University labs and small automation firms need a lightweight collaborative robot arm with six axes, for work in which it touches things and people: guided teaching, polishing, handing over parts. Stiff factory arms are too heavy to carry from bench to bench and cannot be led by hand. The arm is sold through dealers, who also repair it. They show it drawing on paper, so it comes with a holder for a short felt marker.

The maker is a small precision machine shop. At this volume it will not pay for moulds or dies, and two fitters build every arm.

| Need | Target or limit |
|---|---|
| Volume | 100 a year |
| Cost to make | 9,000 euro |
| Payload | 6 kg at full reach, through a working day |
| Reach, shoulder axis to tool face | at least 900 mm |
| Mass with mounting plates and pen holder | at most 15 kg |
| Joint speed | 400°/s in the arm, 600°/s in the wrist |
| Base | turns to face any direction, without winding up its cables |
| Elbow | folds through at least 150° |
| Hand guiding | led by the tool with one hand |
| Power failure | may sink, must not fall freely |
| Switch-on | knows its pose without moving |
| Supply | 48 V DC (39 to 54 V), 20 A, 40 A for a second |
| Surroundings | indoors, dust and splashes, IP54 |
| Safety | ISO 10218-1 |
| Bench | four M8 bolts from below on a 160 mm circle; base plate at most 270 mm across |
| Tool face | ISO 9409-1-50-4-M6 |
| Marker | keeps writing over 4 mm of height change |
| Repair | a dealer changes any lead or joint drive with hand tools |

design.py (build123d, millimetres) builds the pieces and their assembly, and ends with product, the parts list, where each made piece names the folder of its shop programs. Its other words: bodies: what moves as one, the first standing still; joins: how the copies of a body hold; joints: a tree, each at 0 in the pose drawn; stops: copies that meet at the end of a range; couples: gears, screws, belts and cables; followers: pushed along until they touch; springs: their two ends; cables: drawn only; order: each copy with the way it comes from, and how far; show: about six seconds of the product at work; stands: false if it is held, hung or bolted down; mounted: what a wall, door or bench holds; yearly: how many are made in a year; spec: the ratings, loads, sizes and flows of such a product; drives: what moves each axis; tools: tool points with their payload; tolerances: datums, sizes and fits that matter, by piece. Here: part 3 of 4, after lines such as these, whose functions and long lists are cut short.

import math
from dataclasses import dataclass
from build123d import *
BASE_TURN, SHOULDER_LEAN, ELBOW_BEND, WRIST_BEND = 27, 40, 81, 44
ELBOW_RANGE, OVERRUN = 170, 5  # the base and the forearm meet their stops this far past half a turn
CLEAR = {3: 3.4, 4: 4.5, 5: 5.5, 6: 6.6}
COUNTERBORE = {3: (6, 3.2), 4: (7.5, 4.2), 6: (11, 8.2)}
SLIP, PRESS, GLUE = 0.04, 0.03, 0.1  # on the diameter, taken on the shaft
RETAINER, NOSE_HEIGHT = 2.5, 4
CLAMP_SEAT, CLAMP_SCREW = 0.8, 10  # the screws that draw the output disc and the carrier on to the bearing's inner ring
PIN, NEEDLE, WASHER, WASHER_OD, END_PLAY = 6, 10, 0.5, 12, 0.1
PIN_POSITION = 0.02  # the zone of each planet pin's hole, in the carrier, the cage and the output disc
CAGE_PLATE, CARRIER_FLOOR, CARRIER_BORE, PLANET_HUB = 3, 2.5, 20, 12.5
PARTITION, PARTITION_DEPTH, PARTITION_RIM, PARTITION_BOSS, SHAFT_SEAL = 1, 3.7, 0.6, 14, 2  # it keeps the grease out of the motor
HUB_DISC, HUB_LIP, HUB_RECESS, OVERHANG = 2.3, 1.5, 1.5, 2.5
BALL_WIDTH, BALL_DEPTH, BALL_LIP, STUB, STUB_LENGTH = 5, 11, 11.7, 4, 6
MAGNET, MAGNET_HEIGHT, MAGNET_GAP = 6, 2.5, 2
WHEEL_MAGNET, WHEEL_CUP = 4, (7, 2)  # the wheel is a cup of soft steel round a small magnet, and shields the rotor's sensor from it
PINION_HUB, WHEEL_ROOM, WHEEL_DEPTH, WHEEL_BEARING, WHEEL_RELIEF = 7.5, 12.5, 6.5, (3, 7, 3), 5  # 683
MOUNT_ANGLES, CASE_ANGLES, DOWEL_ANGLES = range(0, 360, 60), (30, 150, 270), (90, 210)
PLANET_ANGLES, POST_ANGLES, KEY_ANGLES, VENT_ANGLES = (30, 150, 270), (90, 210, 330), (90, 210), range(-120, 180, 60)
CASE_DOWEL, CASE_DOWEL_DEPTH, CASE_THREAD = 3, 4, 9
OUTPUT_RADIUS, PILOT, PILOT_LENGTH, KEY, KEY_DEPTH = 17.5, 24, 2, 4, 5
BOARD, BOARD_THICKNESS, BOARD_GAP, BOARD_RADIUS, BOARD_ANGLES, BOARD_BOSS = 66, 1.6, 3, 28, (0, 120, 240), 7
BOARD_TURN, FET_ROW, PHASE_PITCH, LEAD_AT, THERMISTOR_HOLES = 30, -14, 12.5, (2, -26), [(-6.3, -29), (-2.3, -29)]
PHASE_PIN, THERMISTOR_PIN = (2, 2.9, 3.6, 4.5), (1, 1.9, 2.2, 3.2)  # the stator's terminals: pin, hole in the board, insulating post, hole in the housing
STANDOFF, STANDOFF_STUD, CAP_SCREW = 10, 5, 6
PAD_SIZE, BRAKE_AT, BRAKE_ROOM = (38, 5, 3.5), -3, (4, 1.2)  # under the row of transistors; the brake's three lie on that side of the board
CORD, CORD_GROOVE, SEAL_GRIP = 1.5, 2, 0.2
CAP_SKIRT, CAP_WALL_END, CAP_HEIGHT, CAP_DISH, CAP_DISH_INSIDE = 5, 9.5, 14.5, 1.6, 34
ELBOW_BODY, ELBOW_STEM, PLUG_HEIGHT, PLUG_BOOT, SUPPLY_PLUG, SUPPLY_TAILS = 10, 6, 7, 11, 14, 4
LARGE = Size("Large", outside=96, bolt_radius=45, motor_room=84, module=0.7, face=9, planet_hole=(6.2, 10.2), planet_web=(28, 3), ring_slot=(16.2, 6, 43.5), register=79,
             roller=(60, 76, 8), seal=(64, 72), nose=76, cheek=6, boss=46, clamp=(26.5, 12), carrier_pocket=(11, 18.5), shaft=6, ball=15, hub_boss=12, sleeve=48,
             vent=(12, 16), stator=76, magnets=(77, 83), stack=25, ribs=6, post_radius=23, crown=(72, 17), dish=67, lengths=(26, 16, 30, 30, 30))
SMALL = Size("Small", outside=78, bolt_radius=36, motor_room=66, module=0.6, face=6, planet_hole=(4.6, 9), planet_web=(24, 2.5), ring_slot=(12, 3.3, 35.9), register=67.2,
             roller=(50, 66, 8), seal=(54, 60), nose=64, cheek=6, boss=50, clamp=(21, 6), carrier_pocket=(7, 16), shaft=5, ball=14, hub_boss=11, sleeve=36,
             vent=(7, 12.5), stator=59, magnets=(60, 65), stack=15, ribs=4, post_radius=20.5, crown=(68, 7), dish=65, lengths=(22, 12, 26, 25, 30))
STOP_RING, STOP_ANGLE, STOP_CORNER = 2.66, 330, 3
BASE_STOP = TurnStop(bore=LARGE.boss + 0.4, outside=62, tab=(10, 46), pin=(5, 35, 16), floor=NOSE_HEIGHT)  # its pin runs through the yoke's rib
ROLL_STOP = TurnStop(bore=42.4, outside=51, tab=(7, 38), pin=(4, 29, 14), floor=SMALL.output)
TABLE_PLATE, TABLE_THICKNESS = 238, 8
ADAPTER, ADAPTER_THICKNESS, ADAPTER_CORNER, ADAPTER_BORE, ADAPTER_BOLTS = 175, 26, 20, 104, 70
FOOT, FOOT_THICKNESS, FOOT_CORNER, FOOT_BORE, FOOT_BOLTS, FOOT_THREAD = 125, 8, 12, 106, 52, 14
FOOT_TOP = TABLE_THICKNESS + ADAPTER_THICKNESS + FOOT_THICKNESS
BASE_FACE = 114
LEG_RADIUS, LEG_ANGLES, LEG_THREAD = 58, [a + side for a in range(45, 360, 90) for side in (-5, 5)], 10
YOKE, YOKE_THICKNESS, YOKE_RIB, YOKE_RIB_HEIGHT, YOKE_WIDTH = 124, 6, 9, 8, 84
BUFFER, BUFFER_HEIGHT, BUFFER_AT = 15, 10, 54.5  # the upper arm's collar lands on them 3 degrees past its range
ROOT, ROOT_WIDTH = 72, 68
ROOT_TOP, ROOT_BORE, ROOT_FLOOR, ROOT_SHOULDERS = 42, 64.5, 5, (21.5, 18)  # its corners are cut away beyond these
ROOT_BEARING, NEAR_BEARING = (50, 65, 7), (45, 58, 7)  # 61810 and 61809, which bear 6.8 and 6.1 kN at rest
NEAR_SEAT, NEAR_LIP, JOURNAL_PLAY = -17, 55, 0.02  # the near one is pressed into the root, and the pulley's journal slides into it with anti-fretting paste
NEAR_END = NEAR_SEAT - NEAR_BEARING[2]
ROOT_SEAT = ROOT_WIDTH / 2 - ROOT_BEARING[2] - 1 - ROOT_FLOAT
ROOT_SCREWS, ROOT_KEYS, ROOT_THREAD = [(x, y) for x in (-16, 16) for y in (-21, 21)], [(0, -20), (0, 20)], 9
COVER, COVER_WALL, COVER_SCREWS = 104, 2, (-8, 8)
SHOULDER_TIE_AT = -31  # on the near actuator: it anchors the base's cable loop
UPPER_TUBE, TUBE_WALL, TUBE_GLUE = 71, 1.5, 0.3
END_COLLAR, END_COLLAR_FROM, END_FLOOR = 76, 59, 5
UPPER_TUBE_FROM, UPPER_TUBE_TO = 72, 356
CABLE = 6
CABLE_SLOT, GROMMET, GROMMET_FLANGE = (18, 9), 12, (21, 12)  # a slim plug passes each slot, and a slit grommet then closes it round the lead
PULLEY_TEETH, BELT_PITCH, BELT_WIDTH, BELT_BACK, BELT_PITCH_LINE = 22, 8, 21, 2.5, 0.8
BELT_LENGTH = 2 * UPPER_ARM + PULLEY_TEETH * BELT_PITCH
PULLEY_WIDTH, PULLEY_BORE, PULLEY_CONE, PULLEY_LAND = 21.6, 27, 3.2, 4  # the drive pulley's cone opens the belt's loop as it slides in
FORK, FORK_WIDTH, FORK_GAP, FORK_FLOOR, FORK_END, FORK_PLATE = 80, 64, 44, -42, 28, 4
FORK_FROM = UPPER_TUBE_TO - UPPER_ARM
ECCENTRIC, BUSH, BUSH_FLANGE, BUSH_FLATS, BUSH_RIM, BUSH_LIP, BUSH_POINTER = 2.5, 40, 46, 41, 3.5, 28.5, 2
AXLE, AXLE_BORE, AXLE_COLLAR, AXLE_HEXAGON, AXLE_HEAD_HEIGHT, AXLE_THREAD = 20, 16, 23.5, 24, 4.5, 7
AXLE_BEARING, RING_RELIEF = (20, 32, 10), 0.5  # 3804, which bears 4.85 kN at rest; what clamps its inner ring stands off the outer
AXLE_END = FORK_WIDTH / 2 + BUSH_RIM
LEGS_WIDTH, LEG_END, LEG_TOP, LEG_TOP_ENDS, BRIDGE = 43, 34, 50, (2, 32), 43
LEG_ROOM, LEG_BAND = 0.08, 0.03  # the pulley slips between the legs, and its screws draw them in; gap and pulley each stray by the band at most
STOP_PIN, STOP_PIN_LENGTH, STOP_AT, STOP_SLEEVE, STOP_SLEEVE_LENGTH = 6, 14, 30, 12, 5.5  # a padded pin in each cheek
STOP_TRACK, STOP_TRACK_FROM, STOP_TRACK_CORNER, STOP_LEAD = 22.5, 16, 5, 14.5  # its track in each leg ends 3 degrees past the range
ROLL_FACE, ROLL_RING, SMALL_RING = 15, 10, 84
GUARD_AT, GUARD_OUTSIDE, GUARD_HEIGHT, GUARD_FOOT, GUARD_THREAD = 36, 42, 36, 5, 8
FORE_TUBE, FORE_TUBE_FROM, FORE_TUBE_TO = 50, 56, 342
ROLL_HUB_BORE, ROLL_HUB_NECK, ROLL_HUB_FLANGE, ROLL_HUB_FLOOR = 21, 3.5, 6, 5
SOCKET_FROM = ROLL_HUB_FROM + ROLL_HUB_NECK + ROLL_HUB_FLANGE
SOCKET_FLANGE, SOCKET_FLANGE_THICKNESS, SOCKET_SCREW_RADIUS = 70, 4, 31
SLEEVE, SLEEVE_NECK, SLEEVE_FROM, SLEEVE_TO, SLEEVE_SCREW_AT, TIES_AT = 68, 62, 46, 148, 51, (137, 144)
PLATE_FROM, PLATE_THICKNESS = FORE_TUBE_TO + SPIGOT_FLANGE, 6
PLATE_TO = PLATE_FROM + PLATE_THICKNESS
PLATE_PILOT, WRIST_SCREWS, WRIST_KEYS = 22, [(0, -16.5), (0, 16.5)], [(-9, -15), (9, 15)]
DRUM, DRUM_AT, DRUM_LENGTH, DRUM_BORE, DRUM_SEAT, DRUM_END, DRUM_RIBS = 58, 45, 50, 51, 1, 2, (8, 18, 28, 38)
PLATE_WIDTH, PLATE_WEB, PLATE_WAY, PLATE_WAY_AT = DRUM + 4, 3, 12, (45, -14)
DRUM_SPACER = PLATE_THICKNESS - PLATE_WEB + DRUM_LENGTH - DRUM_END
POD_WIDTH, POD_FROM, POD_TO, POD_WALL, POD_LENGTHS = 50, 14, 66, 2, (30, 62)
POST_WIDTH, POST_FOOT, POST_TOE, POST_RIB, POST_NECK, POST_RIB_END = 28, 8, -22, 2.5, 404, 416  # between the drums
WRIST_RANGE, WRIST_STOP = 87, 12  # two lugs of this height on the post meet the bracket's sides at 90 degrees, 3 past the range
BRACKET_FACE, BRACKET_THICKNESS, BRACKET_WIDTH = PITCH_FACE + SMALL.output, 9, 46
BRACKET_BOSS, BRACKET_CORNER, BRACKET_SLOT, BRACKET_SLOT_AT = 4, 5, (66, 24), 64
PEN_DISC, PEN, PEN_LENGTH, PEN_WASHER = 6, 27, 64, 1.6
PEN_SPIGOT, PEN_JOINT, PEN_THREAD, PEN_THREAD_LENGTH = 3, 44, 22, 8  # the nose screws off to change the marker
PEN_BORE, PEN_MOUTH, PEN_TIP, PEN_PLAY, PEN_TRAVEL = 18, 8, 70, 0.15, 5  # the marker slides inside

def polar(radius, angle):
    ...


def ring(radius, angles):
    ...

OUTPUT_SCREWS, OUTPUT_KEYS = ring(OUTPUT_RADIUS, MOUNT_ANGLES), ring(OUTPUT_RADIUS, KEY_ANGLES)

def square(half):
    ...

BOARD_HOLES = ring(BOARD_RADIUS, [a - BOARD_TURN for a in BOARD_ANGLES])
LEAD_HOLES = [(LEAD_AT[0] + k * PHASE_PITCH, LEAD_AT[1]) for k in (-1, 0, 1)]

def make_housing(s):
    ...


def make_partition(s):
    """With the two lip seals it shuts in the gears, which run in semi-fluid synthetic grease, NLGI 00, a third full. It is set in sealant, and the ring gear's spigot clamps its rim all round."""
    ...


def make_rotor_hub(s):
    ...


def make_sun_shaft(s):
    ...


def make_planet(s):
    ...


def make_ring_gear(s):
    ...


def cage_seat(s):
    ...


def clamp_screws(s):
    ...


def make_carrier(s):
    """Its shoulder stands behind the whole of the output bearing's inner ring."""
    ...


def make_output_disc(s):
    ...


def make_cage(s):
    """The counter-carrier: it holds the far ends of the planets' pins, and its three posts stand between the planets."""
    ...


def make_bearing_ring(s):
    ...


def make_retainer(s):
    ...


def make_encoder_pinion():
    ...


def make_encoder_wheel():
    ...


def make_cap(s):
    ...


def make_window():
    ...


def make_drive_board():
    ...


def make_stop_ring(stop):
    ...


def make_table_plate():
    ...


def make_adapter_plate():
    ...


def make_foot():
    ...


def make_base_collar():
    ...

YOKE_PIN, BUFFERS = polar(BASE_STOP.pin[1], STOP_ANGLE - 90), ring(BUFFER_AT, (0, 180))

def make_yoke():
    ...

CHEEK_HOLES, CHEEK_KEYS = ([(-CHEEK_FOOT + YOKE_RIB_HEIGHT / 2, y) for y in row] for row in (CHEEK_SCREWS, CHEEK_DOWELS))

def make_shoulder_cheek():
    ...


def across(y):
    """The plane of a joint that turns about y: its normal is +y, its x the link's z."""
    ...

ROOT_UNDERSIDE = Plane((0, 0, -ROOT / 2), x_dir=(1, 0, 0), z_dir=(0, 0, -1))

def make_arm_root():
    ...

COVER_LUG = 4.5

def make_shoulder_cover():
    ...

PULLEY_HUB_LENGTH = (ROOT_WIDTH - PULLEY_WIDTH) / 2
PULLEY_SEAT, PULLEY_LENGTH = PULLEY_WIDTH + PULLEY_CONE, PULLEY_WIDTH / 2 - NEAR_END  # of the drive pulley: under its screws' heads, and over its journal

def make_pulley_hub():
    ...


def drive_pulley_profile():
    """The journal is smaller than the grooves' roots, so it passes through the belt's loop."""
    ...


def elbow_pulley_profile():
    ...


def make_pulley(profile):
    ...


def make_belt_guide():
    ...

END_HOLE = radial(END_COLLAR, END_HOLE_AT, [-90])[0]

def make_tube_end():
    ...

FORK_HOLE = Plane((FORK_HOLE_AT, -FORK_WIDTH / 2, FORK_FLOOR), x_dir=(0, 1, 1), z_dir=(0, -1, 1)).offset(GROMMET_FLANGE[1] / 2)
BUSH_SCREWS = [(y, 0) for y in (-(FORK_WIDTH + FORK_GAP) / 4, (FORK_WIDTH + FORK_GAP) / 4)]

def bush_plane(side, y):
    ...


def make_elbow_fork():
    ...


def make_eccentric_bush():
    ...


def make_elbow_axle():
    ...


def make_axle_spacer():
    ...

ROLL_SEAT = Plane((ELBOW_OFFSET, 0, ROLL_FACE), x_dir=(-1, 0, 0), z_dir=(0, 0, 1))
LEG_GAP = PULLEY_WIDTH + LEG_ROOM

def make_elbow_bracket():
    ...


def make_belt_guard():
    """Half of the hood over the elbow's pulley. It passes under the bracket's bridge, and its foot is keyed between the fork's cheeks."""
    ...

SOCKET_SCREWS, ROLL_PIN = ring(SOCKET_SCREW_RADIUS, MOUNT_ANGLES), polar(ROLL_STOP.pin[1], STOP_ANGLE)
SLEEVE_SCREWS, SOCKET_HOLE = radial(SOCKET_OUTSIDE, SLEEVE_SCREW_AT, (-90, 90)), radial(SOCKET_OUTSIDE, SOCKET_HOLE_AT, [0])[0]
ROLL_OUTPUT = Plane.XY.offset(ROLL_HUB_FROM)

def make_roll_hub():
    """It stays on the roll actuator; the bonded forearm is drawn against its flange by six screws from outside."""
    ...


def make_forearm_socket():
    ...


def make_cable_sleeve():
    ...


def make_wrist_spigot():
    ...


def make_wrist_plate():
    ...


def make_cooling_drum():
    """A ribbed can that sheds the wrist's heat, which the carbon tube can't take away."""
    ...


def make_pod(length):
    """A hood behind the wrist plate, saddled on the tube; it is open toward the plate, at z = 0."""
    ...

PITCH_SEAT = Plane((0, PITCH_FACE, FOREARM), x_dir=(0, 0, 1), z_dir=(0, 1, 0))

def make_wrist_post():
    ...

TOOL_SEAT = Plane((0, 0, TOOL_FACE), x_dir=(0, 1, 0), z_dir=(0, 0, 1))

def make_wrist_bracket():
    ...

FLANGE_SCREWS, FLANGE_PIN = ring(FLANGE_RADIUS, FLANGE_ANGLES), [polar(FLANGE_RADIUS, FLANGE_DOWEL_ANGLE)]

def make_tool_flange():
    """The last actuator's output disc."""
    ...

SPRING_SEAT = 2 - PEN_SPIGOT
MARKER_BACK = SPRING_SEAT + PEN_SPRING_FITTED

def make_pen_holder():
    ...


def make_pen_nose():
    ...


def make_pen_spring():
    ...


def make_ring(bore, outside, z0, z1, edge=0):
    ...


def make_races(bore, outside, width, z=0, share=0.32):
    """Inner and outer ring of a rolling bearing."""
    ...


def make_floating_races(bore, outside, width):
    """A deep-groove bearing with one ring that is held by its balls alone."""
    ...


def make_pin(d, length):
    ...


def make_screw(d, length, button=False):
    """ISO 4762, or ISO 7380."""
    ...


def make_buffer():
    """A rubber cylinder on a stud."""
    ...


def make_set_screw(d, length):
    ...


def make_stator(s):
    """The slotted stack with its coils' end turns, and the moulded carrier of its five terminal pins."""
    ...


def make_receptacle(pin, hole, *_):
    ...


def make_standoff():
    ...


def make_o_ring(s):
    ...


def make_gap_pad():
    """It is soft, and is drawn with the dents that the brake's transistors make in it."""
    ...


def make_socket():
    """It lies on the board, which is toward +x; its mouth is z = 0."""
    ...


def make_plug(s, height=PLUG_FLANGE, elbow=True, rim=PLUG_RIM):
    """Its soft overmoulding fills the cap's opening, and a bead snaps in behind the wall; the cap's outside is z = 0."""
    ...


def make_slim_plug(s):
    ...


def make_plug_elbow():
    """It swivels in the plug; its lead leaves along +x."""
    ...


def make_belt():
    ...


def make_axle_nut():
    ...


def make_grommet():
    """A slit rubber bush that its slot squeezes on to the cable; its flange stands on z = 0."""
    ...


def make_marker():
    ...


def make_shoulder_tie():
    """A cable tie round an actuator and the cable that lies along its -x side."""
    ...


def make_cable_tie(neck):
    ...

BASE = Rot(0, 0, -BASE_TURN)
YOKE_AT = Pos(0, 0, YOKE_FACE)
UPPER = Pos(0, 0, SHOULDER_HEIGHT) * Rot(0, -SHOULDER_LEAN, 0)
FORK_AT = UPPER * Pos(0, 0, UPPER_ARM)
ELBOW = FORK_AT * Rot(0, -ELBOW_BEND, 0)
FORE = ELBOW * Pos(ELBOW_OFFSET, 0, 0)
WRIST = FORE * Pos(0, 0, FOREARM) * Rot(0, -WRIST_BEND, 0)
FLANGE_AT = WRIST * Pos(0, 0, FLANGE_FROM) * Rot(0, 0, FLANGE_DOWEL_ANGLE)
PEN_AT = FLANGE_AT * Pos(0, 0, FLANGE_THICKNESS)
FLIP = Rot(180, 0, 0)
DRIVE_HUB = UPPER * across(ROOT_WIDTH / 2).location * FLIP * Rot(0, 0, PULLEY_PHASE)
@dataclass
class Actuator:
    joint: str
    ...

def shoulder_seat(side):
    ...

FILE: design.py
ACTUATORS = [
    Actuator("base", LARGE, BASE * Pos(0, 0, BASE_FACE) * Rot(0, 0, 90), YOKE_AT, "base", "yoke", (0, 0)),
    Actuator("shoulder", LARGE, shoulder_seat(-1), UPPER * across(-ROOT_WIDTH / 2).location, "yoke", "upper arm", (-90, 0)),
    Actuator("elbow drive", LARGE, shoulder_seat(1), DRIVE_HUB, "yoke", "drive pulley", (-90, 90)),
    Actuator("forearm roll", SMALL, ELBOW * ROLL_SEAT.location, FORE * ROLL_OUTPUT.location, "elbow bracket", "forearm", (0, 50)),
    Actuator("wrist pitch", SMALL, FORE * PITCH_SEAT.location, WRIST * across(BRACKET_FACE).location, "forearm", "wrist", (180, 0)),
    Actuator("tool roll", SMALL, WRIST * TOOL_SEAT.location, FLANGE_AT, "wrist", "tool", (110, 0)),
]
BIG, LITTLE = ACTUATORS[:3], ACTUATORS[3:]
PORTS, ELBOWS = [p for a in ACTUATORS for p in a.ports], [p for a in ACTUATORS for p in a.elbows]
LARGE_PLUGS, SMALL_PLUGS, SLIM_PLUGS = (1, 2, 4, 5), (6, 7, 8, 10), (3, 9)  # the ports that they stand in
GROMMETS = [UPPER * END_HOLE.location, FORK_AT * FORK_HOLE.location, FORE * SOCKET_HOLE.location, FORE * Pos(0, 0, PLATE_TO + POST_FOOT)]
SHOULDER_TIE = BIG[1].case * Pos(0, 0, SHOULDER_TIE_AT)
BASE_RING, ROLL_RING_AT = (a.case * Pos(0, 0, stop.seat) * Rot(0, 0, STOP_ANGLE) for a, stop in ((BIG[0], BASE_STOP), (LITTLE[0], ROLL_STOP)))


def at(place, points, z, flip=False):
    """Places on a plane's points, as for screws."""
    return [place * Pos(x, y, z) * (FLIP if flip else Location()) for x, y in points]


def actuator_parts(s):
    """The pieces of one size of actuator."""
    pin, cage_screw, dowel, case_screw, mounting_screw = s.lengths
    parts = dict(housing=make_housing(s), partition=make_partition(s), hub=make_rotor_hub(s), sun=make_sun_shaft(s), planet=make_planet(s), ring=make_ring_gear(s),
                 carrier=make_carrier(s), disc=make_output_disc(s), cage=make_cage(s), bearing_ring=make_bearing_ring(s), retainer=make_retainer(s), cap=make_cap(s),
                 stator=make_stator(s), o_ring=make_o_ring(s), plug=make_plug(s), magnets=make_ring(*s.magnets, s.stack_back - 0.5, s.hub_back + HUB_LIP),
                 seal=make_ring(s.seal[0] - SEAL_GRIP, s.seal[1] + SEAL_GRIP, -1, 3, 0.3),
                 shaft_seal=make_ring(s.shaft_seal[0] - SEAL_GRIP, s.shaft_seal[1] + SEAL_GRIP, s.partition - SHAFT_SEAL, s.partition, 0.2),
                 needle=make_ring(PIN + 0.03, NEEDLE + PRESS, 0, s.face), pin=make_pin(PIN, pin), dowel=make_pin(CASE_DOWEL, dowel),
                 cage_screw=make_screw(3, cage_screw), case_screw=make_screw(3, case_screw), mounting_screw=make_screw(3, mounting_screw))
    parts["ball_inner"], parts["ball_outer"] = make_races(s.shaft, s.ball, BALL_WIDTH)
    parts["roller_inner"], parts["roller_outer"] = make_races(*s.roller, s.roller_back, 0.47)
    return type("Parts", (), parts)


def balls(a):
    return at(a.case, [(0, 0)], a.size.ball_back) + at(a.case, [(0, 0)], a.size.ball_back + BALL_WIDTH)


def washers(a):
    return [p * Pos(0, 0, z) for z in (a.size.gear_front - WASHER, a.size.cage_floor) for p in a.pins]


def case_places(a, angles, z):
    return at(a.case, ring(a.size.bolt_radius, angles), z)


if __name__ == "__main__":
    L, S = actuator_parts(LARGE), actuator_parts(SMALL)
    board, pinion, wheel, window, standoff, pad = make_drive_board(), make_encoder_pinion(), make_encoder_wheel(), make_window(), make_standoff(), make_gap_pad()
    socket, plug_elbow, phase_contact, thermistor_contact = make_socket(), make_plug_elbow(), make_receptacle(*PHASE_PIN), make_receptacle(*THERMISTOR_PIN)

    magnet, washer, cap_screw, clamp_screw = make_ring(0, MAGNET, 0, MAGNET_HEIGHT), make_ring(PIN + 0.1, WASHER_OD, 0, WASHER), make_screw(3, CAP_SCREW, True), make_screw(3, CLAMP_SCREW)
    cheek, bush, spacer, guard, drum, tie = make_shoulder_cheek(), make_eccentric_bush(), make_axle_spacer(), make_belt_guard(), make_cooling_drum(), make_cable_tie(SLEEVE_NECK)
    root_inner, root_outer = make_floating_races(*ROOT_BEARING)
    near_inner, near_outer = make_floating_races(*NEAR_BEARING)
    elbow_inner, elbow_outer = make_races(*AXLE_BEARING)
    wheel_inner, wheel_outer = make_races(*WHEEL_BEARING)
    wheel_magnet = make_ring(0, WHEEL_MAGNET, 0, MAGNET_HEIGHT)
    key, shoulder_key, elbow_key, set_screw, insert = make_pin(KEY, 10), make_pin(KEY, 50), make_pin(KEY, 40), make_set_screw(4, 8), make_ring(4, 5, -8, 0)
    m4 = {length: make_screw(4, length) for length in (10, 12, 14, 16, 35, 55)}
    m3x8, m3x12, m5x12, m6x20, m6x25, m6x14, m4x60 = make_screw(3, 8), make_screw(3, 12), make_screw(5, 12), make_screw(6, 20), make_screw(6, 25), make_screw(6, 14, True), make_screw(4, 60)
    m3x6, m6_washer, drum_spacer = make_screw(3, 6, True), make_ring(6.4, 12, 0, PEN_WASHER), make_ring(CLEAR[4], 8, 0, DRUM_SPACER)
    m5x20, wrist_key, cheek_key, grommet, buffer = make_screw(5, 20), make_pin(KEY, 16), make_pin(KEY, 12), make_grommet(), make_buffer()
    stop_pin, stop_sleeve = make_pin(STOP_PIN, STOP_PIN_LENGTH), make_ring(STOP_PIN - SEAL_GRIP, STOP_SLEEVE, 0, STOP_SLEEVE_LENGTH, 0.3)
    foot_at = BASE * Pos(0, 0, FOOT_TOP - FOOT_THICKNESS)
    sides = [FORK_AT * bush_plane(side, AXLE_END).location for side in (-1, 1)]
    elbow_bearings = [p * Pos(-ECCENTRIC, 0, -AXLE_BEARING[2]) for p in sides]
    elbow_stops = [FORK_AT * Pos(-ECCENTRIC, 0, -STOP_AT) * bush_plane(side, FORK_GAP / 2 - STOP_SLEEVE_LENGTH).location for side in (-1, 1)]
    axle_at = ELBOW * across(0).location
    halves = [Rot(0, 0, 0), Rot(0, 0, 180)]
    assembly = Compound(children=[
        BASE * make_table_plate(),  # Table plate-1
        BASE * Pos(0, 0, TABLE_THICKNESS) * make_adapter_plate(),  # Adapter plate-1
        *[p * m6x25 for p in at(foot_at, square(ADAPTER_BOLTS), -COUNTERBORE[6][1])],  # Adapter screw
        foot_at * make_foot(),  # Foot-1
        *[p * m6x20 for p in at(foot_at, square(FOOT_BOLTS), FOOT_THICKNESS)],  # Foot screw
        BIG[0].case * make_base_collar(),  # Base collar-1
        *[p * m4[12] for p in at(foot_at, ring(LEG_RADIUS, LEG_ANGLES), COUNTERBORE[4][1], True)],  # Leg screw
        BASE_RING * make_stop_ring(BASE_STOP),  # Base stop ring-1
        YOKE_AT * make_yoke(),  # Yoke-1
        Pos(*YOKE_PIN, BASE_FACE + BASE_STOP.seat + 0.3) * make_pin(BASE_STOP.pin[0], BASE_STOP.pin[2]),  # Base stop pin-1
        *[p * buffer for p in at(YOKE_AT, BUFFERS, YOKE_THICKNESS)],  # Shoulder buffer
        *[p * m4[16] for p in at(YOKE_AT, OUTPUT_SCREWS, YOKE_THICKNESS)],  # Yoke screw
        *[a.case * cheek for a in BIG[1:]],  # Shoulder cheek
        *[p * m4[14] for a in BIG[1:] for p in at(a.case, CHEEK_HOLES, 0, True)],  # Cheek screw
        *[p * cheek_key for a in BIG[1:] for p in at(a.case, CHEEK_KEYS, 0)],  # Cheek dowel
        SHOULDER_TIE * make_shoulder_tie(),  # Shoulder tie-1
        UPPER * make_arm_root(),  # Arm root-1
        *[p * m4[12] for p in at(BIG[1].link, OUTPUT_SCREWS, ROOT_FLOOR)],  # Root screw
        UPPER * across(NEAR_END).location * near_inner,  # Near bearing inner-1
        UPPER * across(NEAR_END).location * near_outer,  # Near bearing outer-1
        UPPER * across(NEAR_SEAT).location * make_belt_guide(),  # Belt guide-1
        UPPER * make_shoulder_cover(),  # Shoulder cover-1
        *[p * m3x8 for p in at(UPPER * ROOT_UNDERSIDE.location, [(0, y) for y in COVER_SCREWS], COVER_LUG)],  # Cover screw
        DRIVE_HUB * make_pulley_hub(),  # Pulley hub-1
        DRIVE_HUB * Pos(0, 0, 1) * root_inner,  # Root bearing inner-1
        DRIVE_HUB * Pos(0, 0, 1) * root_outer,  # Root bearing outer-1
        DRIVE_HUB * Pos(0, 0, PULLEY_HUB_LENGTH) * make_pulley(drive_pulley_profile()),  # Drive pulley-1
        axle_at * Pos(0, 0, -PULLEY_WIDTH / 2) * make_pulley(elbow_pulley_profile()),  # Elbow pulley-1
        *[p * m4[55] for p in at(DRIVE_HUB, OUTPUT_SCREWS, PULLEY_HUB_LENGTH + PULLEY_SEAT)],  # Drive pulley screw
        *[p * shoulder_key for p in at(DRIVE_HUB, OUTPUT_KEYS, -KEY_DEPTH)],  # Drive pulley dowel
        UPPER * make_belt(),  # Belt-1
        UPPER * make_tube_end(),  # Tube end-1
        *[p * grommet for p in GROMMETS],  # Arm grommet
        *[p * m5x12 for p in at(UPPER, ROOT_SCREWS, ROOT_TOP + END_FLOOR)],  # Tube end screw
        *[p * key for p in at(UPPER, ROOT_KEYS, ROOT_TOP - KEY_DEPTH)],  # Tube end dowel
        UPPER * make_ring(UPPER_TUBE - 2 * TUBE_WALL, UPPER_TUBE, UPPER_TUBE_FROM, UPPER_TUBE_TO),  # Upper tube-1
        FORK_AT * make_elbow_fork(),  # Elbow fork-1
        FORK_AT * Pos(0, 0, FORK_FROM + 3) * make_cable_tie(FORK),  # Fork tie-1
        *[p * stop_pin for p in elbow_stops],  # Elbow stop pin
        *[p * stop_sleeve for p in elbow_stops],  # Elbow stop sleeve
        *[p * bush for p in sides],  # Eccentric bush
        *[FORK_AT * Pos(ECCENTRIC + (BUSH - SLIP) / 2 + 8, y, z) * Rot(0, 90, 0) * set_screw for y, z in BUSH_SCREWS],  # Bush screw
        *[p * elbow_inner for p in elbow_bearings],  # Elbow bearing inner
        *[p * elbow_outer for p in elbow_bearings],  # Elbow bearing outer
        *[p * FLIP * spacer for p in elbow_bearings],  # Axle spacer
        axle_at * make_elbow_axle(),  # Elbow axle-1
        axle_at * Pos(0, 0, AXLE_END) * make_axle_nut(),  # Axle nut-1
        ELBOW * make_elbow_bracket(),  # Elbow bracket-1
        *[p * m4[35] for p in at(axle_at, OUTPUT_SCREWS, COUNTERBORE[4][1] - LEGS_WIDTH / 2, True)],  # Elbow pulley screw
        *[p * elbow_key for p in at(axle_at, OUTPUT_KEYS, -20)],  # Elbow pulley dowel
        *[FORK_AT * h * Pos(0, 0, FORK_FLOOR) * guard for h in halves],  # Belt guard
        *[FORK_AT * h * Pos(GUARD_AT, 0, FORK_FLOOR + GUARD_FOOT) * m3x12 for h in halves],  # Guard screw
        ROLL_RING_AT * make_stop_ring(ROLL_STOP),  # Roll stop ring-1
        FORE * make_roll_hub(),  # Roll hub-1
        FORE * Pos(*ROLL_PIN, ROLL_FACE + ROLL_STOP.seat + 0.3) * make_pin(ROLL_STOP.pin[0], ROLL_STOP.pin[2]),  # Roll stop pin-1
        *[p * m4[12] for p in at(LITTLE[0].link, OUTPUT_SCREWS, ROLL_HUB_FLOOR)],  # Hub screw
        FORE * make_forearm_socket(),  # Forearm socket-1
        *[p * m4[10] for p in at(FORE, SOCKET_SCREWS, SOCKET_FROM + SOCKET_FLANGE_THICKNESS)],  # Socket screw
        FORE * make_cable_sleeve(),  # Cable sleeve-1
        *[FORE * p.location * Pos(0, 0, 2) * m3x6 for p in SLEEVE_SCREWS],  # Sleeve screw
        *[FORE * Pos(0, 0, z) * tie for z in TIES_AT],  # Cable tie
        FORE * make_ring(FORE_TUBE - 2 * TUBE_WALL, FORE_TUBE, FORE_TUBE_FROM, FORE_TUBE_TO),  # Forearm tube-1
        FORE * make_wrist_spigot(),  # Wrist spigot-1
        FORE * Pos(0, 0, PLATE_FROM) * make_wrist_plate(),  # Wrist plate-1
        *[p * wrist_key for p in at(FORE, WRIST_KEYS, PLATE_FROM - KEY_DEPTH)],  # Wrist dowel
        FORE * make_wrist_post(),  # Wrist post-1
        *[p * m5x20 for p in at(FORE, WRIST_SCREWS, PLATE_TO + POST_FOOT)],  # Post screw
        *[FORE * h * Pos(DRUM_AT, 0, PLATE_TO - DRUM_SEAT) * drum for h in halves],  # Cooling drum
        *[FORE * h * Pos(DRUM_AT, 0, PLATE_FROM + PLATE_WEB) * drum_spacer for h in halves],  # Drum spacer
        FORE * halves[0] * Pos(0, 0, PLATE_FROM) * make_pod(POD_LENGTHS[0]),  # Short pod-1
        FORE * halves[1] * Pos(0, 0, PLATE_FROM) * make_pod(POD_LENGTHS[1]),  # Long pod-1
        *[FORE * h * Pos(DRUM_AT, 0, PLATE_FROM) * insert for h in halves],  # Pod insert
        *[FORE * h * Pos(DRUM_AT, 0, PLATE_TO + DRUM_LENGTH) * m4x60 for h in halves],  # Drum screw
        WRIST * make_wrist_bracket(),  # Wrist bracket-1
        *[p * m4[16] for p in at(LITTLE[1].link, OUTPUT_SCREWS, BRACKET_BOSS + BRACKET_THICKNESS - COUNTERBORE[4][1])],  # Bracket screw
        LITTLE[2].carrier * make_tool_flange(),  # Tool flange-1
        PEN_AT * make_pen_holder(),  # Pen holder-1
        PEN_AT * Pos(0, 0, SPRING_SEAT) * make_pen_spring(),  # Pen spring-1
        PEN_AT * make_marker(),  # Marker-1
        PEN_AT * make_pen_nose(),  # Pen nose-1
        *[p * m6_washer for p in at(PEN_AT, FLANGE_SCREWS, PEN_DISC)],  # Pen washer
        *[p * m6x14 for p in at(PEN_AT, FLANGE_SCREWS, PEN_DISC + PEN_WASHER)],  # Pen screw
        *[p * key for a in BIG[:2] + LITTLE[:2] for p in at(a.link, OUTPUT_KEYS, -KEY_DEPTH)],  # Output dowel
        *[a.case * L.housing for a in BIG],  # Large housing
        *[a.case * L.stator for a in BIG],  # Large stator
        *[a.rotor * L.magnets for a in BIG],  # Large rotor ring
        *[a.rotor * L.hub for a in BIG],  # Large rotor hub
        *[a.rotor * L.sun for a in BIG],  # Large sun shaft
        *[a.case * L.partition for a in BIG],  # Large partition
        *[a.case * L.shaft_seal for a in BIG],  # Large shaft seal
        *[p * L.ball_inner for a in BIG for p in balls(a)],  # Large rotor bearing inner
        *[p * L.ball_outer for a in BIG for p in balls(a)],  # Large rotor bearing outer
        *[a.case * L.ring for a in BIG],  # Large ring gear
        *[p * L.planet for a in BIG for p in a.planets],  # Large planet
        *[p * L.needle for a in BIG for p in a.planets],  # Large needle bearing
        *[p * Pos(0, 0, LARGE.cage_back) * L.pin for a in BIG for p in a.pins],  # Large planet pin
        *[a.carrier * L.carrier for a in BIG],  # Large carrier
        *[a.carrier * L.cage for a in BIG],  # Large cage
        *[p * L.cage_screw for a in BIG for p in at(a.carrier, ring(LARGE.post_radius, POST_ANGLES), cage_seat(LARGE), True)],  # Large cage screw
        *[a.carrier * L.disc for a in BIG],  # Large output disc
        *[p * clamp_screw for a in BIG for p in at(a.carrier, clamp_screws(LARGE), CLAMP_SEAT)],  # Large clamp screw
        *[a.carrier * L.roller_inner for a in BIG],  # Large output bearing inner
        *[a.case * L.roller_outer for a in BIG],  # Large output bearing outer
        *[a.case * L.bearing_ring for a in BIG],  # Large bearing ring
        *[a.case * L.retainer for a in BIG],  # Large retainer
        *[a.case * L.seal for a in BIG],  # Large lip seal
        *[p * L.dowel for a in BIG for p in case_places(a, DOWEL_ANGLES, LARGE.front - CASE_DOWEL_DEPTH)],  # Large case dowel
        *[p * L.case_screw for a in BIG for p in case_places(a, CASE_ANGLES, 0)],  # Large case screw
        *[p * L.mounting_screw for a in BIG for p in case_places(a, MOUNT_ANGLES, LARGE.cheek - COUNTERBORE[3][1])],  # Large mounting screw
        *[a.case * Pos(0, 0, LARGE.floor - 2.5) * L.o_ring for a in BIG],  # Large O-ring
        *[a.case * L.cap for a in BIG],  # Large cap
        *[a.case * S.housing for a in LITTLE],  # Small housing
        *[a.case * S.stator for a in LITTLE],  # Small stator
        *[a.rotor * S.magnets for a in LITTLE],  # Small rotor ring
        *[a.rotor * S.hub for a in LITTLE],  # Small rotor hub
        *[a.rotor * S.sun for a in LITTLE],  # Small sun shaft
        *[a.case * S.partition for a in LITTLE],  # Small partition
        *[a.case * S.shaft_seal for a in LITTLE],  # Small shaft seal
        *[p * S.ball_inner for a in LITTLE for p in balls(a)],  # Small rotor bearing inner
        *[p * S.ball_outer for a in LITTLE for p in balls(a)],  # Small rotor bearing outer
        *[a.case * S.ring for a in LITTLE],  # Small ring gear
        *[p * S.planet for a in LITTLE for p in a.planets],  # Small planet
        *[p * S.needle for a in LITTLE for p in a.planets],  # Small needle bearing
        *[p * Pos(0, 0, SMALL.cage_back) * S.pin for a in LITTLE for p in a.pins],  # Small planet pin
        *[a.carrier * S.carrier for a in LITTLE],  # Small carrier
        *[a.carrier * S.cage for a in LITTLE],  # Small cage
        *[p * S.cage_screw for a in LITTLE for p in at(a.carrier, ring(SMALL.post_radius, POST_ANGLES), cage_seat(SMALL), True)],  # Small cage screw
        *[a.carrier * S.disc for a in LITTLE[:2]],  # Small output disc
        *[p * clamp_screw for a in LITTLE for p in at(a.carrier, clamp_screws(SMALL), CLAMP_SEAT)],  # Small clamp screw
        *[a.carrier * S.roller_inner for a in LITTLE],  # Small output bearing inner
        *[a.case * S.roller_outer for a in LITTLE],  # Small output bearing outer
        *[a.case * S.bearing_ring for a in LITTLE],  # Small bearing ring
        *[a.case * S.retainer for a in LITTLE],  # Small retainer
        *[a.case * S.seal for a in LITTLE],  # Small lip seal
        *[p * S.dowel for a in LITTLE for p in case_places(a, DOWEL_ANGLES, SMALL.front - CASE_DOWEL_DEPTH)],  # Small case dowel
        *[p * S.case_screw for a in LITTLE for p in case_places(a, CASE_ANGLES, 0)],  # Small case screw
        *[p * S.mounting_screw for a in LITTLE for p in case_places(a, MOUNT_ANGLES, SMALL.cheek - COUNTERBORE[3][1])],  # Small mounting screw
        *[a.case * Pos(0, 0, SMALL.floor - 2.5) * S.o_ring for a in LITTLE],  # Small O-ring
        *[a.case * S.cap for a in LITTLE],  # Small cap
        *[p * washer for a in ACTUATORS for p in washers(a)],  # Thrust washer
        *[a.pinion * pinion for a in ACTUATORS],  # Encoder pinion
        *[a.wheel * wheel for a in ACTUATORS],  # Encoder wheel
        *[a.wheel * Pos(0, 0, WHEEL_DEPTH - MAGNET_GAP) * wheel_inner for a in ACTUATORS],  # Wheel bearing inner
        *[a.wheel * Pos(0, 0, WHEEL_DEPTH - MAGNET_GAP) * wheel_outer for a in ACTUATORS],  # Wheel bearing outer
        *[a.pinion * magnet for a in ACTUATORS],  # Encoder magnet
        *[a.wheel * wheel_magnet for a in ACTUATORS],  # Wheel magnet
        *[a.board * Pos(0, FET_ROW, -BOARD_GAP) * pad for a in ACTUATORS],  # Gap pad
        *[a.board * board for a in ACTUATORS],  # Drive board
        *[p * phase_contact for a in ACTUATORS for p in at(a.board, LEAD_HOLES, 0)],  # Phase contact
        *[p * thermistor_contact for a in ACTUATORS for p in at(a.board, THERMISTOR_HOLES, 0)],  # Thermistor contact
        *[p * standoff for a in ACTUATORS for p in at(a.board, BOARD_HOLES, BOARD_THICKNESS)],  # Standoff
        *[p * cap_screw for a in ACTUATORS for p in at(a.board, BOARD_HOLES, CAP_HEIGHT - CAP_DISH)],  # Cap screw
        *[a.case * Pos(0, 0, a.size.cap_top) * window for a in ACTUATORS],  # Light window
        *[p * socket for a in ACTUATORS for p in a.sockets],  # Socket
        PORTS[0] * make_plug(LARGE, SUPPLY_PLUG, elbow=False),  # Supply plug-1
        *[PORTS[k] * L.plug for k in LARGE_PLUGS],  # Large plug
        *[PORTS[k] * S.plug for k in SMALL_PLUGS],  # Small plug
        *[ELBOWS[k] * plug_elbow for k in LARGE_PLUGS + SMALL_PLUGS],  # Plug elbow
        PORTS[SLIM_PLUGS[0]] * make_slim_plug(LARGE),  # Large slim plug-1
        PORTS[SLIM_PLUGS[1]] * make_slim_plug(SMALL),  # Small slim plug-1
        PORTS[-1] * make_plug(SMALL, elbow=False),  # Blanking plug-1
    ])


# ---------------------------------------------------------------- product
AL, HARD_AL, GEAR_STEEL, TOUGH_STEEL = "aluminium 6061-T6", "aluminium 7075-T6", "case-hardening steel 16MnCr5", "alloy steel 42CrMo4"
BRASS, ACETAL, PLATE_STEEL, SOFT_STEEL = "brass C360", "acetal (POM)", "structural steel S355", "free-cutting steel 11SMnPb30"
BLACK, GREY, BRIGHT, BLACK_NYLON, GREEN = "black anodised", "#85858a anodised", "aluminium", "black plastic", "#7ac143 plastic"


def made(name, material, finish, **more):
    return {name: {"folder": name.lower().replace(" ", "_"), "material": material, "finish": finish, **more}}


def bought(name, what, **more):
    return {name: {"bought": what, **more}}


def screws(table):
    return {name: {"bought": what, "finish": "blackened steel"} for name, what in table.items()}


def bearing(name, what, grams=None):
    rest = [{"material": "bearing steel 100Cr6", "finish": "steel", "grams": round(grams * share, 1)} for share in (0.4, 0.6)] if grams else [{}, {}]
    return bought(f"{name} inner", what, **rest[0]) | bought(f"{name} outer", what, **rest[1])


def thread(male, d, pitch, start, end):
    return {"male": male, "d": d, "pitch": pitch, "from": [0, 0, start], "to": [0, 0, end]}


def copies(piece, count=1, group=0):
    """Names of one group of a piece's copies."""
    return [f"{piece}-{group * count + k + 1}" for k in range(count)]


HYBRID = "keyed XT30 (2+2) power and bus, 60 V, 20 A, 40 A briefly:"


def actuator_pieces(s, finish, gear_finish, motor, grams):
    n, (pin, cage_screw, dowel, case_screw, mounting_screw) = s.name, s.lengths
    return (made(f"{n} housing", AL, finish) | made(f"{n} rotor hub", HARD_AL, BRIGHT) | made(f"{n} sun shaft", GEAR_STEEL, "steel") | made(f"{n} planet", GEAR_STEEL, "steel")
            | made(f"{n} ring gear", TOUGH_STEEL, gear_finish) | made(f"{n} carrier", HARD_AL, BRIGHT) | made(f"{n} cage", HARD_AL, BRIGHT) | made(f"{n} bearing ring", AL, finish)
            | made(f"{n} retainer", AL, finish) | made(f"{n} cap", AL, BLACK) | made(f"{n} partition", AL, BRIGHT) | made(f"{n} output disc", HARD_AL, BRIGHT)
            | bought(f"{n} stator", motor, material="electrical steel M270-35A", finish="copper", grams=grams[0])
            | bought(f"{n} rotor ring", motor, material="mild steel S235", finish="steel", grams=grams[1])
            | bearing(f"{n} rotor bearing", *(("BEARING 696",) if s is LARGE else ("ball bearing 605-2Z, 5 x 14 x 5", 3.5)))
            | bearing(f"{n} output bearing", f"crossed-roller bearing RAU{s.roller[0]}0{s.roller[2]}, {s.roller[0]} x {s.roller[1]} x {s.roller[2]}", grams[2])
            | bought(f"{n} needle bearing", f"drawn-cup needle bearing HK060{s.face}", material="bearing steel 100Cr6", finish="steel", grams=s.face * 0.28)
            | bought(f"{n} planet pin", f"hardened and ground dowel pin ISO 8734 {PIN} m6 x {pin}", material="bearing steel 100Cr6", finish="steel")
            | bought(f"{n} case dowel", f"ISO2338 {CASE_DOWEL}x{dowel}")
            | bought(f"{n} shaft seal", "shaft seal G {} x {} x {}".format(*s.shaft_seal, SHAFT_SEAL), material="rubber NBR", finish="black rubber")
            | bought(f"{n} plug", f"{HYBRID} plug, overmoulded, {(s.outside - BOARD) // 2} stem, IP67", material="TPU", finish=BLACK_NYLON, grams=3)
            | bought(f"{n} slim plug", f"{HYBRID} slim straight plug, overmoulded, {(s.outside - BOARD) // 2} stem, IP67", material="TPU", finish=BLACK_NYLON, grams=3)
            | bought(f"{n} lip seal", f"low-friction shaft seal {s.seal[0]} x {s.seal[1]} x 4", material="rubber NBR", finish="black rubber")
            | bought(f"{n} O-ring", f"ORING {s.cord_bore}x{CORD}")
            | screws({f"{n} cage screw": f"ISO4762 M3x{cage_screw}", f"{n} clamp screw": f"ISO4762 M3x{CLAMP_SCREW}", f"{n} case screw": f"ISO4762 M3x{case_screw}",
                      f"{n} mounting screw": f"ISO4762 M3x{mounting_screw}"}))


PIECES = (
    made("Table plate", AL, BRIGHT) | made("Adapter plate", AL, BRIGHT) | made("Foot", AL, BLACK) | made("Base collar", AL, BLACK) | made("Yoke", AL, BLACK)
    | made("Shoulder cheek", AL, BLACK) | made("Arm root", AL, BLACK) | made("Shoulder cover", "PA12", BLACK_NYLON) | made("Pulley hub", HARD_AL, BRIGHT)
    | made("Drive pulley", HARD_AL, GREY) | made("Elbow pulley", HARD_AL, GREY) | made("Belt guide", ACETAL, BLACK_NYLON)
    | made("Base stop ring", PLATE_STEEL, "zinc steel") | made("Roll stop ring", PLATE_STEEL, "zinc steel")
    | made("Tube end", AL, BRIGHT) | made("Elbow fork", HARD_AL, BRIGHT) | made("Eccentric bush", AL, BRIGHT)
    | made("Axle spacer", AL, BRIGHT) | made("Elbow axle", HARD_AL, GREY) | made("Elbow bracket", HARD_AL, BRIGHT) | made("Belt guard", "PA12", BLACK_NYLON)
    | made("Roll hub", HARD_AL, BRIGHT) | made("Forearm socket", AL, BLACK) | made("Cable sleeve", "PA12", BLACK_NYLON) | made("Wrist spigot", AL, BLACK) | made("Wrist plate", AL, BRIGHT)
    | made("Wrist post", HARD_AL, BLACK) | made("Cooling drum", AL, GREY) | made("Short pod", "PA12", BLACK_NYLON) | made("Long pod", "PA12", BLACK_NYLON)
    | made("Wrist bracket", HARD_AL, GREY) | made("Tool flange", HARD_AL, GREY) | made("Pen spring", "spring steel", "steel")
    | made("Pen holder", ACETAL, "white plastic", threads=[thread(True, PEN_THREAD, 1, PEN_JOINT + 2, PEN_JOINT + PEN_THREAD_LENGTH)])
    | made("Pen nose", ACETAL, "white plastic", threads=[thread(False, PEN_THREAD, 1, PEN_JOINT, PEN_JOINT + PEN_THREAD_LENGTH + 2)])
    | made("Encoder pinion", AL, BRIGHT) | made("Encoder wheel", SOFT_STEEL, "nickel") | made("Light window", "acrylic", "#67625f plastic") | made("Drive board", "FR4", "green plastic")
    # At their rated torque the motors work at 13 and 15 kPa of air-gap shear, and lose about 43 and 38 W
    | actuator_pieces(LARGE, BLACK, "blackened steel", "frameless outer-rotor torque motor 83 x 25 with thermistor and pins, 48 V, 3.0 N m rated, 9.5 N m peak at 25 A", (385, 160, 85))
    | actuator_pieces(SMALL, GREY, "nickel", "frameless outer-rotor torque motor 65 x 15 with thermistor and pins, 48 V, 1.2 N m rated, 3.1 N m peak at 12 A", (147, 70, 80))
    | bought("Upper tube", f"carbon-fibre tube {UPPER_TUBE} x {TUBE_WALL}, cut to length", material="carbon fibre", finish="#141414 paint", grams=144)
    | bought("Forearm tube", f"carbon-fibre tube {FORE_TUBE} x {TUBE_WALL}, cut to length", material="carbon fibre", finish="#141414 paint", grams=101)
    | bought("Belt", f"toothed belt Poly Chain GT Carbon 8MGT-{BELT_LENGTH}-{BELT_WIDTH}, polyurethane with carbon cords", material="TPU", finish="black rubber", grams=99)
    | bearing("Root bearing", "ball bearing 61810-2RS, 50 x 65 x 7", 52) | bearing("Near bearing", "ball bearing 61809-2RS, 45 x 58 x 7", 40)
    | bearing("Elbow bearing", "double-row angular-contact ball bearing 3804-2RS, 20 x 32 x 10", 24) | bearing("Wheel bearing", "BEARING 683")
    | bought("Shoulder buffer", f"rubber buffer {BUFFER} x {BUFFER_HEIGHT} with a stud M4 x {YOKE_THICKNESS}", material="rubber NR", finish="black rubber", grams=4,
             threads=[thread(True, 4, 0.7, 0, -YOKE_THICKNESS)])
    | bought("Elbow stop sleeve", f"polyurethane tube {STOP_SLEEVE} x {STOP_PIN}, 95 Shore A, cut to {STOP_SLEEVE_LENGTH}", material="TPU", finish="black rubber")
    | bought("Elbow stop pin", f"ISO2338 {STOP_PIN}x{STOP_PIN_LENGTH}") | bought("Cheek dowel", f"ISO2338 {KEY}x12")
    | bought("Base stop pin", "hardened and ground dowel pin ISO 8734 {0} m6 x {2}".format(*BASE_STOP.pin), material="bearing steel 100Cr6", finish="steel")
    | bought("Roll stop pin", "ISO2338 {0}x{2}".format(*ROLL_STOP.pin))
    | bought("Axle nut", "slotted round lock nut M20 x 1", material="steel C45", finish="blackened steel", threads=[thread(False, AXLE, 1, 0, 6)])
    | bought("Thrust washer", f"hardened shim washer DIN 988 {PIN} x {WASHER_OD} x {WASHER}", material="spring steel", finish="steel")
    | bought("Encoder magnet", f"MAGNET {MAGNET}x{MAGNET_HEIGHT}") | bought("Wheel magnet", f"MAGNET {WHEEL_MAGNET}x{MAGNET_HEIGHT}")  # magnetised across their diameters
    | bought("Gap pad", "soft thermal gap pad {} x {} x {}, 6 W/m K".format(*PAD_SIZE), material="silicone", finish="light blue plastic")
    | bought("Standoff", f"hexagon standoff M3 x {STANDOFF}, male and female", material=AL, finish=BRIGHT,
             threads=[thread(True, 3, 0.5, 0, -STANDOFF_STUD - 1), thread(False, 3, 0.5, STANDOFF, STANDOFF - 7)])
    | bought("Socket", f"{HYBRID} right-angle board socket", material="PA6", finish="yellow plastic", grams=2)
    | bought("Plug elbow", f"swivelling right-angle strain relief for a {CABLE} lead", material="TPU", finish=BLACK_NYLON)
    | bought("Supply plug", f"{HYBRID} straight plug, overmoulded, with two tails, IP67", material="TPU", finish=BLACK_NYLON, grams=6)
    | bought("Blanking plug", f"{HYBRID} sealing plug with a 120 ohm bus terminator", material="TPU", finish=BLACK_NYLON)
    | bought("Phase contact", f"sprung board receptacle for a {PHASE_PIN[0]} mm pin, 30 A", material=BRASS, finish="brass")
    | bought("Thermistor contact", f"sprung board receptacle for a {THERMISTOR_PIN[0]} mm pin", material=BRASS, finish="brass")
    | bought("Cable tie", "cable tie 3.6 x 250", material="PA6", finish=GREEN, flexible=True) | bought("Pod insert", "INSERT M4x8")
    | bought("Fork tie", "cable tie 3.6 x 300", material="PA6", finish=GREEN, flexible=True) | bought("Pen washer", "ISO7089 M6")
    | bought("Shoulder tie", "cable tie 3.6 x 370", material="PA6", finish=BLACK_NYLON, flexible=True)
    | bought("Arm grommet", "slit oval strain-relief grommet, {} cable in a slot of {} x {}".format(CABLE, *CABLE_SLOT), material="rubber EPDM", finish="black rubber")

    | bought("Marker", "short felt marker", material="PP", finish="white plastic", grams=8, prop=True)
    | bought("Cap screw", f"sealing screw M3 x {CAP_SCREW}, button head with an O-ring under it", material="stainless steel 304", finish="blackened steel",
             threads=[thread(True, 3, 0.5, 0, -CAP_SCREW)])
    | bought("Drum spacer", f"round spacer 8 x {CLEAR[4]} x {DRUM_SPACER}", material=AL, finish=BRIGHT)
    | bought("Output dowel", f"ISO2338 {KEY}x10") | bought("Tube end dowel", f"ISO2338 {KEY}x10") | bought("Wrist dowel", f"ISO2338 {KEY}x16")
    | bought("Drive pulley dowel", f"ISO2338 {KEY}x50") | bought("Elbow pulley dowel", f"ISO2338 {KEY}x40")
    # Every screw is set with medium thread-locker; the faces of each actuator's stack of rings, and of its output disc, with anaerobic sealant
    | screws({"Adapter screw": "ISO4762 M6x25", "Foot screw": "ISO4762 M6x20", "Leg screw": "ISO4762 M4x12", "Yoke screw": "ISO4762 M4x16", "Cheek screw": "ISO4762 M4x14",
              "Root screw": "ISO4762 M4x12", "Cover screw": "ISO4762 M3x8", "Drive pulley screw": "ISO4762 M4x55", "Tube end screw": "ISO4762 M5x12", "Bush screw": "ISO4026 M4x8",
              "Elbow pulley screw": "ISO4762 M4x35", "Guard screw": "ISO4762 M3x12", "Hub screw": "ISO4762 M4x12", "Socket screw": "ISO4762 M4x10", "Sleeve screw": "ISO7380 M3x6",
              "Post screw": "ISO4762 M5x20", "Drum screw": "ISO4762 M4x60", "Bracket screw": "ISO4762 M4x16", "Pen screw": "ISO7380 M6x14"}))

BODIES = {
    "base": ["Table plate-1", "Adapter plate-1", "Foot-1", "Base collar-1"],
    "yoke": ["Yoke-1", *copies("Yoke screw", 6), *copies("Shoulder cheek", 2), *copies("Cheek screw", 8), *copies("Cheek dowel", 4), "Shoulder tie-1", "Base stop pin-1",
             *copies("Shoulder buffer", 2), *copies("Output dowel", 2, 0)],
    "base stop": ["Base stop ring-1"],
    "upper arm": ["Arm root-1", *copies("Root screw", 6), "Shoulder cover-1", *copies("Cover screw", 2), "Root bearing outer-1", "Near bearing outer-1", "Belt-1", "Tube end-1",
                  *copies("Arm grommet", 2, 0), "Fork tie-1", *copies("Tube end screw", 4),
                  *copies("Tube end dowel", 2), "Upper tube-1", "Elbow fork-1", *copies("Eccentric bush", 2), *copies("Bush screw", 2), *copies("Elbow bearing outer", 2),
                  *copies("Belt guard", 2), *copies("Guard screw", 2), "Belt guide-1", *copies("Elbow stop pin", 2), *copies("Elbow stop sleeve", 2), *copies("Output dowel", 2, 1)],
    "drive pulley": ["Pulley hub-1", "Root bearing inner-1", "Near bearing inner-1", "Drive pulley-1", *copies("Drive pulley screw", 6), *copies("Drive pulley dowel", 2)],
    "elbow bracket": ["Elbow bracket-1", "Elbow pulley-1", *copies("Elbow pulley screw", 6), *copies("Elbow pulley dowel", 2), "Elbow axle-1", "Axle nut-1", *copies("Axle spacer", 2),
                      *copies("Elbow bearing inner", 2)],
    "roll stop": ["Roll stop ring-1"],
    "forearm": ["Forearm socket-1", *copies("Socket screw", 6), "Roll hub-1", "Roll stop pin-1", *copies("Hub screw", 6), "Cable sleeve-1",
                *copies("Sleeve screw", 2), *copies("Cable tie", 2), "Forearm tube-1",
                "Wrist spigot-1", *copies("Arm grommet", 2, 1), *copies("Wrist dowel", 2), "Wrist plate-1", "Wrist post-1", *copies("Post screw", 2), *copies("Cooling drum", 2),
                *copies("Drum spacer", 2), "Short pod-1", "Long pod-1", *copies("Pod insert", 2), *copies("Drum screw", 2), *copies("Output dowel", 2, 2)],
    "wrist": ["Wrist bracket-1", *copies("Bracket screw", 6), *copies("Output dowel", 2, 3)],
    "tool": ["Pen holder-1", "Pen nose-1", "Pen spring-1", *copies("Pen washer", 4), *copies("Pen screw", 4)],
    "marker": ["Marker-1"],
}


def point(place, x=0, y=0, z=0):
    return [round(v, 3) for v in (place * Pos(x, y, z)).position]


def way(place, x=0, y=0, z=1):
    return [round(v, 6) for v in (place * Pos(x, y, z)).position - place.position]


def hinge(name, on, moves, place, span=None):
    return {"name": name, "type": "hinge", "on": on, "moves": moves, "at": point(place), "axis": way(place), **({"range": span} if span else {})}


def put(names, place, x=0, y=0, z=1, travel=40):
    """A step of the order: the copies come from that direction of the place."""
    return {"put": [names] if isinstance(names, str) else names, "from": way(place, x, y, z), "travel": travel}


def group(name, first, *steps):
    return {"group": name, "steps": [{"put": [first]}, *steps]}


def pin_pattern(s, z, datums):
    """The holes for the planets' pins, at that height."""
    return {"general": "ISO 2768-mK", "datums": [point(Pos(*p)) for p in datums],
            "features": [{"at": point(Pos(x, y, z)), "size": "H7", "position": PIN_POSITION} for x, y in ring(s.orbit, PLANET_ANGLES)]}


def piloted_pins(s, side, register):
    """On that side of the face between carrier and disc. The datums are this face, the pilot and the first hole."""
    z = side - RETAINER
    return pin_pattern(s, z, [(0, PILOT / 2 + 2, -RETAINER), (0, register / 2, PILOT_LENGTH / 2 - RETAINER), (*polar(s.orbit, PLANET_ANGLES[0]), z)])


def cage_pins(s):
    """The cage stands on its posts, and the pins alone centre it."""
    z = s.cage_back + CAGE_PLATE / 2
    return pin_pattern(s, z, [(*polar(s.post_radius + 3, POST_ANGLES[0]), s.gear_front), *((x, y, z) for x, y in ring(s.orbit, PLANET_ANGLES[:2]))])


def held_width(face, other, bore):
    """Two faces on the elbow's axle. The datums are the first of them and the bore."""
    return {"general": "ISO 2768-mK", "datums": [face, bore], "features": [{"at": other, "place": LEG_BAND}]}


PULLEY_FACE_AT = PULLEY_BORE / 2 + 1
TOLERANCES = {
    **{f"{s.name} carrier": piloted_pins(s, -1, PILOT - SLIP) for s in (LARGE, SMALL)},
    **{f"{s.name} output disc": piloted_pins(s, 1, PILOT) for s in (LARGE, SMALL)},
    **{f"{s.name} cage": cage_pins(s) for s in (LARGE, SMALL)},
    "Tool flange": piloted_pins(SMALL, 1, PILOT),
    "Elbow pulley": held_width([PULLEY_FACE_AT, 0, 0], [PULLEY_FACE_AT, 0, PULLEY_WIDTH], [AXLE / 2, 0, PULLEY_LAND / 2]),
    "Elbow bracket": held_width([PULLEY_FACE_AT, -LEG_GAP / 2, 0], [PULLEY_FACE_AT, LEG_GAP / 2, 0], [AXLE / 2, -STOP_TRACK_FROM, 0]),
}
JOINTS = [
    hinge("base", "base", "yoke", BIG[0].case, [-180 - BASE_TURN, 180 - BASE_TURN]),
    hinge("shoulder", "yoke", "upper arm", BIG[1].case, [SHOULDER_LEAN - 100, SHOULDER_LEAN + 100]),
    hinge("elbow", "upper arm", "elbow bracket", FORK_AT * across(0).location, [ELBOW_BEND - ELBOW_RANGE, ELBOW_BEND]),
    hinge("forearm roll", "elbow bracket", "forearm", LITTLE[0].case, [-180, 180]),
    hinge("wrist pitch", "forearm", "wrist", LITTLE[1].case, [WRIST_BEND - WRIST_RANGE, WRIST_BEND + WRIST_RANGE]),
    hinge("tool roll", "wrist", "tool", LITTLE[2].case, [-180, 180]),
    hinge("elbow drive", "yoke", "drive pulley", UPPER * across(ROOT_SEAT).location),
    hinge("base stop", "base", "base stop", BASE_RING, [-BASE_STOP.swing, BASE_STOP.swing]),
    hinge("roll stop", "elbow bracket", "roll stop", ROLL_RING_AT, [-ROLL_STOP.swing, ROLL_STOP.swing]),
    {"name": "marker", "type": "slide", "on": "tool", "moves": "marker", "at": point(PEN_AT, z=MARKER_BACK), "axis": way(PEN_AT, z=-1), "range": [0, PEN_TRAVEL]},
]
STOPS = [{"joint": "marker", "at": 0, "between": ["Marker-1", "Pen nose-1"]}, {"joint": "marker", "at": PEN_TRAVEL, "between": ["Marker-1", "Pen holder-1"]},
         *({"joint": joint, "at": side * stop.swing, "between": pair} for side in (-1, 1)
           for joint, stop, pair in (("base stop", BASE_STOP, ["Base stop ring-1", "Base collar-1"]), ("roll stop", ROLL_STOP, ["Roll stop ring-1", "Elbow bracket-1"])))]
FOLLOWERS = [{"joint": f"{name.lower()} stop", "between": [f"{name} stop ring-1", f"{name} stop pin-1"], "pushed": True} for name in ("Base", "Roll")]
COUPLES = [{"follows": "elbow drive", "drive": "elbow", "between": ["Drive pulley-1", "Elbow pulley-1"], "belt": "Belt-1"}]
JOINS, BUILDS, MOUNTING, MOTORS = [], [], [], []
ANGLED_PLUGS = dict(zip(LARGE_PLUGS + SMALL_PLUGS, copies("Large plug", 4) + copies("Small plug", 4)))
PLUG_NAMES = ["Supply plug-1", *(name for _, name in sorted([*ANGLED_PLUGS.items(), *zip(SLIM_PLUGS, ("Large slim plug-1", "Small slim plug-1"))])), "Blanking plug-1"]
ELBOW_NAMES = dict(zip(ANGLED_PLUGS.values(), copies("Plug elbow", 8)))
DISCS = [*copies("Large output disc", 3), *copies("Small output disc", 2), "Tool flange-1"]
